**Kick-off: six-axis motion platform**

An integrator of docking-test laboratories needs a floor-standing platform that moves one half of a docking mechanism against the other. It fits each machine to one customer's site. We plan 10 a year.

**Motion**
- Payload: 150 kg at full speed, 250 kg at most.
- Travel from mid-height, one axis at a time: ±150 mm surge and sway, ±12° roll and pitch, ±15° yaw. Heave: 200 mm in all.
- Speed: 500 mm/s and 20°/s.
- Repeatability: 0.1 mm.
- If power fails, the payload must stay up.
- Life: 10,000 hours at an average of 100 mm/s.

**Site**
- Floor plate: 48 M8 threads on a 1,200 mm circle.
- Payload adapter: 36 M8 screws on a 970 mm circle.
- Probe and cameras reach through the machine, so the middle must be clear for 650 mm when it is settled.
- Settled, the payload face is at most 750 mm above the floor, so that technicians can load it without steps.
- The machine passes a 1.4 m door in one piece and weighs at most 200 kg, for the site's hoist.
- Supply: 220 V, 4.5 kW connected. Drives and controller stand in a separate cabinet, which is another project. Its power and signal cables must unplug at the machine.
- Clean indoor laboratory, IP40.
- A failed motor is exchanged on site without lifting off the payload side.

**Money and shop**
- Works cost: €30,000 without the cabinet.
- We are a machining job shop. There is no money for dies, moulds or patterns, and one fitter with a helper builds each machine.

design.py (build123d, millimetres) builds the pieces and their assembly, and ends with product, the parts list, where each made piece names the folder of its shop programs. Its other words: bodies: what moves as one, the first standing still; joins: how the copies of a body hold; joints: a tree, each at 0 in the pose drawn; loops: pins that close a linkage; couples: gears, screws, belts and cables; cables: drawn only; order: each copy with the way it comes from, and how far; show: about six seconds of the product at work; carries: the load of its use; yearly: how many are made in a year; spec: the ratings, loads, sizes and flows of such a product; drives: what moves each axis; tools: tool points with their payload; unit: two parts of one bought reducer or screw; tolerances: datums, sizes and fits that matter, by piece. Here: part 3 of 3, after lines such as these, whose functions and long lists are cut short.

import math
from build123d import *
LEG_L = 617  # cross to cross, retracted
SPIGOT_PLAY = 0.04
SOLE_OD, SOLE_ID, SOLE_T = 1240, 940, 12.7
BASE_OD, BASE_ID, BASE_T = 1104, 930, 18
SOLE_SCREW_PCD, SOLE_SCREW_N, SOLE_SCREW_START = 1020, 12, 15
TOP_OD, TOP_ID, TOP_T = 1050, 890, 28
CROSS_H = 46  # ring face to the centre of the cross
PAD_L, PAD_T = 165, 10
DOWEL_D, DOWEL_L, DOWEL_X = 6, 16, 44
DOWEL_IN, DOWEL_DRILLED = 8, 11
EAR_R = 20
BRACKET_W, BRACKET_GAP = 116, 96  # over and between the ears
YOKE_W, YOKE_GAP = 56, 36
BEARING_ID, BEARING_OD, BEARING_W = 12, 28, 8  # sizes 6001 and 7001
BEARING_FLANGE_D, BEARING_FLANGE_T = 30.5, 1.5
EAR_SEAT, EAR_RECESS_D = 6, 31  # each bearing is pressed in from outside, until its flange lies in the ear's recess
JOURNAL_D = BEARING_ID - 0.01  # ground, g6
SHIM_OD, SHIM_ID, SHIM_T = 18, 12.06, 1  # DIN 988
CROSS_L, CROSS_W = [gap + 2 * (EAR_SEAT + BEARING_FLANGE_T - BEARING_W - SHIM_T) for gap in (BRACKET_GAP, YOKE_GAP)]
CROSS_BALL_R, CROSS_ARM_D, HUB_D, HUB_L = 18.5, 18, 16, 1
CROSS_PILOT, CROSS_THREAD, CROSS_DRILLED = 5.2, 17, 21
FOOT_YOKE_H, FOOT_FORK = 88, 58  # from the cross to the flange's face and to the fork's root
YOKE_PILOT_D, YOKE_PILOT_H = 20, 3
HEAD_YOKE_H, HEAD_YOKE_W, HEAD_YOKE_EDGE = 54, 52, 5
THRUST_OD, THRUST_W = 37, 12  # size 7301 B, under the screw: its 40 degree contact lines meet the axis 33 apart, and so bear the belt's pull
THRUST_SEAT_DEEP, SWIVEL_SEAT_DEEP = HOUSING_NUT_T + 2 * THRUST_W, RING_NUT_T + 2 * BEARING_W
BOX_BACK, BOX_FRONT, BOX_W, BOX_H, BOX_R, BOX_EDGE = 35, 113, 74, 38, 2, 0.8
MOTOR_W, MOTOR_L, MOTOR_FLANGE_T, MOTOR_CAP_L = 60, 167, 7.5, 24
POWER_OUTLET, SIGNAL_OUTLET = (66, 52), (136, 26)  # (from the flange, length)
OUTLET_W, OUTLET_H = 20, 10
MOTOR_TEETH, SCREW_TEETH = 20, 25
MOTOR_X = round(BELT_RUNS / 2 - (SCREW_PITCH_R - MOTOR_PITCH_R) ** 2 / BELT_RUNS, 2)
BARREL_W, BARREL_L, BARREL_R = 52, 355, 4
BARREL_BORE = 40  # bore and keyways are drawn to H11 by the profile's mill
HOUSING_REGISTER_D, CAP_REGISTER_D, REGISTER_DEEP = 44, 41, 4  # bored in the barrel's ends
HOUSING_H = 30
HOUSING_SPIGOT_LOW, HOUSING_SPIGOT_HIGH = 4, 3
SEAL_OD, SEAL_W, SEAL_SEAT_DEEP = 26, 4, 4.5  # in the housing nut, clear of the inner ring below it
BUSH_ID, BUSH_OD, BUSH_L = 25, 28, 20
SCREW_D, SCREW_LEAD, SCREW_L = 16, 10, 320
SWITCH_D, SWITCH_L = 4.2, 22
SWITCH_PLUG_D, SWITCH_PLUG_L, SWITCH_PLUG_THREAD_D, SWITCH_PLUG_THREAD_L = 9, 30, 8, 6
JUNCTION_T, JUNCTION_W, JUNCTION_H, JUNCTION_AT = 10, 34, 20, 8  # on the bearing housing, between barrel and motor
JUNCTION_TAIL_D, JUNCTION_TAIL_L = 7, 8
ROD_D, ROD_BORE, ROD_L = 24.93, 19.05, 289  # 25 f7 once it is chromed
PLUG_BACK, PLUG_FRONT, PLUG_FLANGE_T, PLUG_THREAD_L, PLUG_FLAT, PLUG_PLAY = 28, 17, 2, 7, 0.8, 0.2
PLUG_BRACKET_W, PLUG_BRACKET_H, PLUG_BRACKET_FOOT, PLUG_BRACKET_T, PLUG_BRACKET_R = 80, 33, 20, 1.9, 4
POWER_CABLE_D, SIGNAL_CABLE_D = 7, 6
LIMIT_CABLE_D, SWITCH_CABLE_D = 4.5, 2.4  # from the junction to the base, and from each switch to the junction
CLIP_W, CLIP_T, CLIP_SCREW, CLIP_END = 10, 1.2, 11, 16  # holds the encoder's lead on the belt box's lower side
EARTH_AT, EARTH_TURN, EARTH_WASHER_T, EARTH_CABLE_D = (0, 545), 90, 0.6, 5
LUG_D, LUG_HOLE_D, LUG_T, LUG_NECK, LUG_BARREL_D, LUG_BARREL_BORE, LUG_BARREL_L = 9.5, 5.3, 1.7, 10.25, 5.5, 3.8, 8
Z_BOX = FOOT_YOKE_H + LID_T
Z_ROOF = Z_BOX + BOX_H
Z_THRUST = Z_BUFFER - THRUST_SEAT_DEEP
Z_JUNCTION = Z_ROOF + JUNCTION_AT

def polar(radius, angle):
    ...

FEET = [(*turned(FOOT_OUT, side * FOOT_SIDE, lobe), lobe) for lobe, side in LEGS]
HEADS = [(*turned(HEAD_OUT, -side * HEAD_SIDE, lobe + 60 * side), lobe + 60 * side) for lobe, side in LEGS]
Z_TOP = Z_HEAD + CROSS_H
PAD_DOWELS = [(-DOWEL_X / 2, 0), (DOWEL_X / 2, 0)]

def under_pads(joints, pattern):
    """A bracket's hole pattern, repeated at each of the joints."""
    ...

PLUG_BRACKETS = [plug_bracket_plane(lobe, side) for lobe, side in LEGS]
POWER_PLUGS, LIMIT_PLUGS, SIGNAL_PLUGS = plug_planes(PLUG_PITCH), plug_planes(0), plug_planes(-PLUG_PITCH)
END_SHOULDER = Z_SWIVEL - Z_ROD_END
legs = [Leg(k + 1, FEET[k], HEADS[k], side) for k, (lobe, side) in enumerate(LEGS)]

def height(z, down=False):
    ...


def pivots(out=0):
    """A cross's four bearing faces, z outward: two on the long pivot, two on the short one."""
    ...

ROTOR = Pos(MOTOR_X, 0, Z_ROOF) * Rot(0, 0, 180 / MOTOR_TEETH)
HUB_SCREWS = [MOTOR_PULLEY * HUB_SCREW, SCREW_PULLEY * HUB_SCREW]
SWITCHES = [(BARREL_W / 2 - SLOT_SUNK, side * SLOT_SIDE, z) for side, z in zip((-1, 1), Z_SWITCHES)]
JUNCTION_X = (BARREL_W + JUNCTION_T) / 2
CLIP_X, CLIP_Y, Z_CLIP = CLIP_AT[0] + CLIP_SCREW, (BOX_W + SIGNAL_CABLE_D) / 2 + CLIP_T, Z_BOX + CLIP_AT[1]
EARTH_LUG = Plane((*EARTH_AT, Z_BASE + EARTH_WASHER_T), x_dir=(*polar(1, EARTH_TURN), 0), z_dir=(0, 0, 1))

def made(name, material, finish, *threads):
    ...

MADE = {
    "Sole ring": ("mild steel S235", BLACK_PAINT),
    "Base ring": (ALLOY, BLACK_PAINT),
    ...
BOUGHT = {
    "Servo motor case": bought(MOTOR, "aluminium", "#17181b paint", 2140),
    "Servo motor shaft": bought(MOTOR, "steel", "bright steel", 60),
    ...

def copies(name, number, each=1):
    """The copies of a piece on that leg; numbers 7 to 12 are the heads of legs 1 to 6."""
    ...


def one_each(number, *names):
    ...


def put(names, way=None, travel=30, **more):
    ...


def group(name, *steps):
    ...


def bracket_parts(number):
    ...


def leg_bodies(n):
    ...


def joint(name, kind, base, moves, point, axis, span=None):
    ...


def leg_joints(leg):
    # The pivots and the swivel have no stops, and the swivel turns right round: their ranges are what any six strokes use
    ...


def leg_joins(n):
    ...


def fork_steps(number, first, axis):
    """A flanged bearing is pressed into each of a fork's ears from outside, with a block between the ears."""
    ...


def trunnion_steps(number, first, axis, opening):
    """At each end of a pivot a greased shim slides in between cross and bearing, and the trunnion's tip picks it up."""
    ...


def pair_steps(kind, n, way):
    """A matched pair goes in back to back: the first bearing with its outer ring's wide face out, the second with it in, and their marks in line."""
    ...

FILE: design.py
def leg_steps(leg):
    """One leg, built on the bench. Every screw, trunnion, nut and fine thread goes in with medium thread lock.
    Housing nut (30 N m) and lock nut (12 N m) clamp the thrust pair solid, ring nut (25 N m) and swivel screw (6 N m) the swivel's, each harder than the peak thrust pulls.
    The rod end goes into the rod first. The three threads from there to the ball nut are then drawn up together to 50 N m, between the rod end's flats and the nut's
    hook holes, which preloads them to three times the peak thrust; no tool grips the tube. The cap goes on over a film that keeps its wiper off the flats.
    Keyways and pucks get the screw's grease. Before the box goes on, the screw is turned by hand, and each switch is slid until it trips TRIP_PAST beyond the stroke."""
    n, up, out, across = leg.number, leg.axis, leg.barrel.x_dir, leg.barrel.y_dir
    pucks, lower_side = copies("Guide puck", n, 2), across * leg.side
    motor_clamp, screw_clamp = [put([name], Plane(leg.barrel.location * place).z_dir, 20) for name, place in zip(copies("Hub screw", n, 2), HUB_SCREWS)]

    def part(name, way=None, travel=30, **more):
        return put([f"{name}-{n}"], way, travel, **more)

    def unit(name, way, travel):
        return put([f"@{name} {n}"], way, travel)

    return [
        group(f"sealed nut {n}", part("Housing nut"), part("Shaft seal", -up, 10)),
        group(f"housing {n}", part("Bearing housing"), *pair_steps("Thrust", n, up), unit("sealed nut", up, 20), part("Lower buffer", up),
              part("Switch junction", out, 10), put(copies("Junction screw", n, 2), out, 20)),
        group(f"carrier {n}", part("Nut carrier"), part("Guide band", in_place="opened"), part("Magnet", up, 20), put(pucks[:1], across, 10), put(pucks[1:], -across, 10)),
        group(f"ram {n}", part("Rod"), part("Rod end", up, 20)),
        group(f"tube {n}", part("Barrel"), put(copies("Stroke switch", n, 2), up, BARREL_L), part("Slot cover", out, 10), part("Grease nipple", out, 10)),
        group(f"cap {n}", part("Front cap"), part("Rod bush", -up), part("Wiper", up, 10), part("Breather", up, 10), part("Buffer", -up, 15)),
        group(f"motor {n}", put(one_each(n, "Servo motor case", "Servo motor shaft")), part("Motor key", Plane(leg.barrel.location * ROTOR).x_dir, 10), part("Motor pulley", -up, 40), motor_clamp),
        group(f"box {n}", part("Belt box"), part("Nut plate", -up, 40), part("Keeper washer", up), part("Keeper screw", up), unit("motor", up, 50), put(copies("Motor screw", n, 4), up, MOTOR_L),
              part("Lead clip", lower_side, 10), part("Clip screw", lower_side, 15)),
        group(f"foot {n}", part("Foot yoke"), *fork_steps(n, 2, across), part("Cross", -up, 50), *trunnion_steps(n, 2, across, -up)),
        group(f"head {n}", part("Head yoke"), *fork_steps(n + 6, 2, leg.head_yoke.y_dir), *pair_steps("Swivel", n, -up), part("Ring nut", -up, 20)),
        group(f"leg {n}", put(one_each(n, "Ball screw", "Ball nut")), unit("housing", -up, 85), part("Lock nut", -up, 50),
              part("Screw key", out, 10), part("Screw pulley", -up, 40), screw_clamp,
              unit("carrier", up, SCREW_L), part("Tip bush", up), part("Tip circlip", up, 10), unit("ram", up, SCREW_L), put(copies("Carrier set screw", n, 2), -out, 10),
              unit("tube", up, 440), put(copies("Switch plug", n, 2), up, 10), unit("cap", up, 105), put(copies("Cap screw", n, 4), up),
              unit("box", -up, 50), put(copies("Barrel screw", n, 4), -up, 90),
              part("Belt", in_place="wound"),  # endless: with the motor slid in, it is hooked over the flanged pulley and slid onto the plain one
              part("Yoke plate", -up), unit("foot", -up, 20), put(copies("Yoke screw", n, 4), up, 60), part("Box lid", -up), put(copies("Lid screw", n, 2), -up),
              unit("head", up, 40), part("Swivel washer", up, 60), part("Swivel screw", up, 70), put([f"Cross-{n + 6}"], up, 50), *trunnion_steps(n + 6, 2, leg.head_yoke.y_dir, up)),
        *[group(f"bracket {number}", put([f"Joint bracket-{number}"]), put(copies("Dowel", number, 2), (0, 0, way), 15), *fork_steps(number, 0, axis))
          for number, axis, way in ((n, leg.foot_axis, -1), (n + 6, leg.head_axis, 1))],
    ]


def plug_steps(n):
    """Each plug goes through its bracket from the leg's side, on its lead, and takes its nut in front."""
    bracket, side = PLUG_BRACKETS[n - 1], legs[n - 1].side
    ahead, outward = bracket.y_dir * (PLUG_FRONT + 3), bracket.x_dir * side * 2 * PLUG_BRACKET_W
    pairs = ((f"Signal plug-{n}", f"Plug nut-{n + 6}"), (f"Limit plug-{n}", f"Limit plug nut-{n}"), (f"Power plug-{n}", f"Plug nut-{n}"))
    return [step for plug, nut in pairs for step in (put([plug], path=[tuple(-ahead), tuple(outward)]), put([nut], path=[tuple(ahead), tuple(outward)]))]


def leg_cables(leg):
    """Three leads flex with the leg, each in a slack loop to its own plug: from the motor's power outlet, from the encoder lead's clip and from the switches' junction."""
    n, body, down, side = leg.number, f"barrel {leg.number}", (0, 0, -1), leg.side

    def on_leg(x, y, z, way=down):
        return [body, tuple(leg.barrel.from_local_coords((x, y, z))), tuple((leg.barrel.from_local_coords(way) - leg.foot).normalized())]

    def at_plug(plugs, back=0, rise=0, out=0, way=(0, 1, 0)):
        """So far behind the plug's tail, above it and outward of it; way is outward, along the plug, up."""
        bracket = PLUG_BRACKETS[n - 1]
        spot = plugs[n - 1].origin + bracket.x_dir * side * out - bracket.y_dir * (PLUG_BACK + back) + Vector(0, 0, rise)
        return ["base", tuple(spot), tuple((bracket.x_dir * side * way[0] + bracket.y_dir * way[1] + Vector(0, 0, way[2])).normalized())]

    outlet = MOTOR_X + (MOTOR_W + OUTLET_H) / 2
    leads = [
        (POWER_CABLE_D, [on_leg(outlet, 0, Z_ROOF + POWER_OUTLET[0]), on_leg(outlet + 28, side * 10, Z_BOX + 15), at_plug(POWER_PLUGS, 45, 15, 35, (-2, 1, -1)), at_plug(POWER_PLUGS)]),
        (SIGNAL_CABLE_D, [on_leg(outlet + 2, side * 4, Z_ROOF + SIGNAL_OUTLET[0], (1, 0, -2)), on_leg(outlet + 11, side * 14, Z_ROOF + 100, (0, side, -3)),
                          on_leg(outlet - 4, side * 36, Z_ROOF + 45, (-1, side, -3)), on_leg(CLIP_X, side * CLIP_Y, Z_CLIP + CLIP_W), on_leg(CLIP_X, side * CLIP_Y, Z_CLIP - CLIP_W),
                          on_leg(CLIP_X - 12, side * 53, FOOT_FORK, (-1, 0, -2)), at_plug(SIGNAL_PLUGS, 52, 10, 32, (-4, 1, -1)), at_plug(SIGNAL_PLUGS)]),
        (LIMIT_CABLE_D, [on_leg(JUNCTION_X, side * (JUNCTION_W / 2 + JUNCTION_TAIL_L), Z_JUNCTION + JUNCTION_H / 2, (0, side, 0)),
                         on_leg(JUNCTION_X + 5, side * 74, Z_ROOF - 10, (1, side, -2)), at_plug(LIMIT_PLUGS, 36, 20, 16, (-1, 0, -2)), at_plug(LIMIT_PLUGS)]),
    ]
    z_plug = Z_JUNCTION + JUNCTION_H + SWITCH_PLUG_L
    leads += [(SWITCH_CABLE_D, [on_leg(x, y, z - SWITCH_L / 2), on_leg(x, y, z_plug + 25), on_leg(JUNCTION_X, y, z_plug)]) for x, y, z in SWITCHES]
    return [{"d": d, "finish": "black rubber", "through": way} for d, way in leads]


def earth_cable():
    """The frame's own protective conductor. It leaves over the rim, and runs on with the floor cables to the cabinet's earth bar."""
    x, y = polar(SOLE_OD / 2, EARTH_TURN)
    way = [EARTH_LUG.from_local_coords((LUG_NECK + LUG_BARREL_L, 0, LUG_BARREL_D / 2)), (x, y, SOLE_T + EARTH_CABLE_D)]
    return {"d": EARTH_CABLE_D, "finish": "#6f9a28 plastic", "through": [["base", tuple(spot), tuple(EARTH_LUG.x_dir)] for spot in way]}


def pose(seconds, x=0, y=0, z=120, roll=0, pitch=0, yaw=0):
    centre = Pos(0, 0, Z_TOP + TOP_T)
    move = Pos(x, y, z) * centre * Rot(roll, pitch, yaw) * centre.inverse()
    return {"move": {f"leg {leg.number}": max(round(((move * Pos(leg.head)).position - leg.foot).length - LEG_L, 2), 0) for leg in legs}, "seconds": seconds}


def toleranced(datums, *features):
    return {"general": "ISO 2768-mK", "datums": datums, "features": list(features)}

def fit(spot, size, position=0.05, ra=0.8):
    """A round face, by a point on it or on a bore's axis."""
    return {"at": spot, "size": size, "position": position, "ra": ra}


def placed(spot, within):
    return {"at": spot, "place": within}


def ear_fits(gap, axis):
    """The seats of a fork's two bearings, and the floors that their flanges lie on."""
    ears = [Vector(axis) * side * gap / 2 for side in (-1, 1)]
    return [feature for ear in ears for feature in (
        fit(tuple(ear + ear.normalized() * EAR_SEAT / 2), "JS7"), placed(tuple(ear + ear.normalized() * EAR_SEAT + Vector(0, 0, BEARING_FLANGE_D / 2 - 0.2)), 0.05))]


def ring_fits(joints, face, way):
    """A ring's face, and the holes in it that locate its six brackets."""
    return toleranced([(*joints[0][:2], face)], *[fit((x, y, face + way * DOWEL_IN / 2), "H7", 0.2, 1.6) for x, y in under_pads(joints, PAD_DOWELS[:1])])


NUMBERS = [leg.number for leg in legs]
RATED_TORQUE, TORQUE_LIMIT = 1.91, 4.1  # N m; each drive limits its motor to the belt's working pull of 260 N
EFFICIENCY, LEG_SPEED = 0.85, 500  # mm/s, at 3750 rpm of the motor
# The rated thrust lasts up to 400 mm/s (3000 rpm); at 500 mm/s 1020 N last. The platform has its full speed with 150 kg, which ask 900 N of a leg at any six strokes.
# With 250 kg the controller keeps it to its rated travel (150 mm, 12 degrees of tilt or 15 of yaw about mid-stroke), where a leg bears 960 N at most and its brake holds 1570 N.
RATED_THRUST, PEAK_THRUST = [torque * SCREW_TEETH / MOTOR_TEETH * 2000 * math.pi / SCREW_LEAD * EFFICIENCY // 10 * 10 for torque in (RATED_TORQUE, TORQUE_LIMIT)]

product = {
    "name": "Six-axis Stewart motion platform",
    "yearly": 10,
    "pieces": {**{name: made(name, *rest) for name, rest in MADE.items()}, **BOUGHT},
    "bodies": {
        "base": ["Sole ring-1", "Base ring-1", *[copy for n in NUMBERS for copy in bracket_parts(n)]],
        **{name: parts for n in NUMBERS for name, parts in leg_bodies(n).items()},
        "platform": ["Top ring-1", *[copy for n in NUMBERS for copy in bracket_parts(n + 6)]],
    },
    "joins": [join for n in NUMBERS for join in leg_joins(n)],
    "joints": [
        *[each for leg in legs for each in leg_joints(leg)],
        joint("head tilt 1", "hinge", "head cross 1", "platform", legs[0].head, legs[0].head_axis * legs[0].side, [-34, 21]),
    ],
    "loops": [  # the long pivot of each other head cross is a hinge like the first, given as a pin at each of its two bearings
        {"between": [f"head cross {leg.number}", "platform"], "at": tuple(leg.head + leg.head_axis * end * (CROSS_L / 2 + SHIM_T + BEARING_W / 2)), "axis": tuple(leg.head_axis)}
        for leg in legs[1:] for end in (-1, 1)],
    "couples": [couple for n in NUMBERS for couple in (
        {"follows": f"screw {n}", "drive": f"leg {n}", "ratio": -360 / SCREW_LEAD, "between": one_each(n, "Ball screw", "Ball nut"), "unit": True},
        {"follows": f"motor {n}", "drive": f"screw {n}", "between": one_each(n, "Motor pulley", "Screw pulley"), "belt": f"Belt-{n}"})],
    "drives": [{"joint": f"leg {n}", "by": one_each(n, "Servo motor case", "Servo motor shaft"), "rated": RATED_THRUST, "peak": PEAK_THRUST, "speed": LEG_SPEED, "brake": True} for n in NUMBERS],
    "tools": [{"on": "Top ring-1", "at": (0, 0, Z_TOP + TOP_T), "payload_kg": 250}],  # the middle of the open ring; the payload is bolted to the 36 holes round it
    "carries": [{"on": ["Top ring-1"], "newtons": 2450}],
    # Supply, for each leg, from a control cabinet (220 V, 4.5 kW) that stands apart and is not drawn, nor are the floor cables to it
    #   motor   its servo drive, behind a 10 A breaker: three phases, 4.4 A rated, 9.5 A at the torque limit: power plug, 3 x 0.75 mm2 in the 7 mm lead
    #   earth   motor case and leg: power plug, 0.75 mm2 in the same lead; base: its own 6 mm2 conductor from the earth screw to the cabinet's earth bar, through no plug
    #           the top ring carries nothing electric; a payload brings its own earth
    #   brake   24 V rail, fused 4 A, 0.3 A each, by the drive's brake relay: power plug, 2 x 0.5 mm2 in the same lead
    #   encoder 5 V, 0.15 A and serial data from the drive's encoder port: signal plug, 6 shielded cores in the 6 mm lead
    #   thermal protector  to the drive's overload input: signal plug, 2 cores in the same lead
    #   two limit switches  24 V rail, fused 1 A, 10 mA each, to the drive's limit inputs: 3 cores in each 2.4 mm lead to the junction, 4 in its 4.5 mm lead to the limit plug
    #   A limit switch that opens, any drive's fault or the cabinet's stop button (two channels) stops all six drives at their torque limit;
    #   then the brakes drop and the torque is taken off, until the stop is reset.
    #   The controller slows each leg before the ends of its stroke, which it knows from the absolute encoder; that is set once, by creeping down to the lower switch.
    "cables": [*[cable for leg in legs for cable in leg_cables(leg)], earth_cable()],
    "order": [
        *[step for leg in legs for step in leg_steps(leg)],
        group("base", put(["Base ring-1"]), put(["Sole ring-1"], (0, 0, -1)), put(copies("Sole screw", 1, SOLE_SCREW_N), (0, 0, -1))),
        put(["@base"]),
        *[put([f"@bracket {n}"], (0, 0, 1)) for n in NUMBERS],
        put(copies("Bracket screw", 1, 24), (0, 0, 1)),
        put(copies("Plug bracket", 1, 6), (0, 0, 1)),
        put(copies("Plug bracket screw", 1, 12), (0, 0, 1)),
        *[put([name], (0, 0, 1)) for name in one_each(1, "Earth washer", "Earth terminal", "Earth screw")],
        # The top ring takes its six brackets on the bench, upside down.
        group("top", put(["Top ring-1"]), *[put([f"@bracket {n + 6}"], (0, 0, -1)) for n in NUMBERS], put(copies("Bracket screw", 2, 24), (0, 0, -1))),
        # The shop's assembly stand is bolted to the sole ring's holes: a cradle for each barrel and three posts for the top ring. It stays until the last trunnion is in.
        *[step for leg in legs for step in (put([f"@leg {leg.number}"], (0, 0, 1), 80), *trunnion_steps(leg.number, 0, leg.foot_axis, (0, 0, 1)))],
        put(["@top"], (0, 0, 1), 80),
        *[step for leg in legs for step in trunnion_steps(leg.number + 6, 0, leg.head_axis, (0, 0, -1))],
        *[step for n in NUMBERS for step in plug_steps(n)],
    ],
    "show": [pose(0.8), pose(0.6, x=140), pose(0.7, y=140), pose(0.9, roll=12), pose(0.9, pitch=12), pose(0.9, yaw=15), pose(0.8, z=230), pose(0.9, z=0)],
    "tolerances": {
        "Base ring": ring_fits(FEET, BASE_T, -1),
        "Top ring": ring_fits(HEADS, 0, 1),
        "Joint bracket": toleranced([(0, EAR_R / 2, -CROSS_H), (-DOWEL_X / 2, 0, PAD_T / 2 - CROSS_H)], *ear_fits(BRACKET_GAP, (1, 0, 0)), *[fit((x, y, PAD_T / 2 - CROSS_H), "H7") for x, y in PAD_DOWELS]),
        "Foot yoke": toleranced([(YOKE_PILOT_D, 0, FOOT_YOKE_H)], *ear_fits(YOKE_GAP, (0, 1, 0)), fit(((YOKE_PILOT_D - SPIGOT_PLAY) / 2, 0, FOOT_YOKE_H + 1), "h8", ra=1.6)),
        "Head yoke": toleranced([(EAR_R - 2, 0, HEAD_YOKE_H)], *ear_fits(YOKE_GAP, (0, 1, 0)), fit((0, 0, HEAD_YOKE_H - SWIVEL_SEAT_DEEP + BEARING_W), "H7")),
        "Cross": toleranced([(CROSS_L / 2, HUB_D / 2 - 1, 0)], *[feature for face in pivots() for feature in (
            fit(tuple((face * height(-CROSS_PILOT / 2)).position), "H7", 0.03), placed(tuple((face * Pos(HUB_D / 2 - 1, 0)).position), 0.05))]),
        "Trunnion": toleranced([(HUB_D / 2 - 1, 0, 0)], fit((JOURNAL_D / 2, 0, -BEARING_W / 2), "js6", 0.02)),
        "Rod end": toleranced([(HUB_D / 2 - 1, 0, END_SHOULDER)], fit((JOURNAL_D / 2, 0, END_SHOULDER + BEARING_W), "js6", 0.02)),
        "Rod": toleranced([(ROD_BORE / 2 + 1, 0, 0)], fit((ROD_D / 2, 0, ROD_L / 2), "h6", ra=0.4)),
        "Yoke plate": toleranced([(YOKE_PILOT_D, 0, 0)], fit((0, 0, YOKE_PILOT_H / 2), "H8", ra=1.6)),
        "Belt box": toleranced([(BARREL_W / 2 - 2, 0, BOX_H)], fit((0, 0, BOX_H - HOUSING_SPIGOT_LOW / 2), "H7")),
        "Bearing housing": toleranced([(BARREL_W / 2 - 2, 0, HOUSING_H)], fit((0, 0, Z_THRUST + THRUST_W - Z_ROOF), "H7"),
                                      fit(((HOUSING_REGISTER_D - SPIGOT_PLAY) / 2, 0, HOUSING_H + 1), "h7"), fit(((BARREL_BORE - SPIGOT_PLAY) / 2, 0, -1), "h7")),
        "Housing nut": toleranced([(THRUST_OD / 2 - 1, 0, 0)], fit((0, 0, SEAL_SEAT_DEEP / 2), "H8", ra=1.6)),
        "Barrel": toleranced([(-BARREL_W / 2 + 2, 0, 0)], *[fit((0, 0, z), "H7") for z in (REGISTER_DEEP / 2, BARREL_L - REGISTER_DEEP / 2)], fit((0, 0, BARREL_L / 4), "H11", 0.1, 1.6)),
        "Front cap": toleranced([(BARREL_W / 2 - 2, 0, 0)], fit((0, 0, -BUSH_L / 2), "H7"), fit(((CAP_REGISTER_D - SPIGOT_PLAY) / 2, 0, -1), "h7")),
    },
    "spec": {"grams": 175000, "size": [SOLE_OD, SOLE_OD, None], "volts": 220, "watts": 4500, "ip": 40},
}
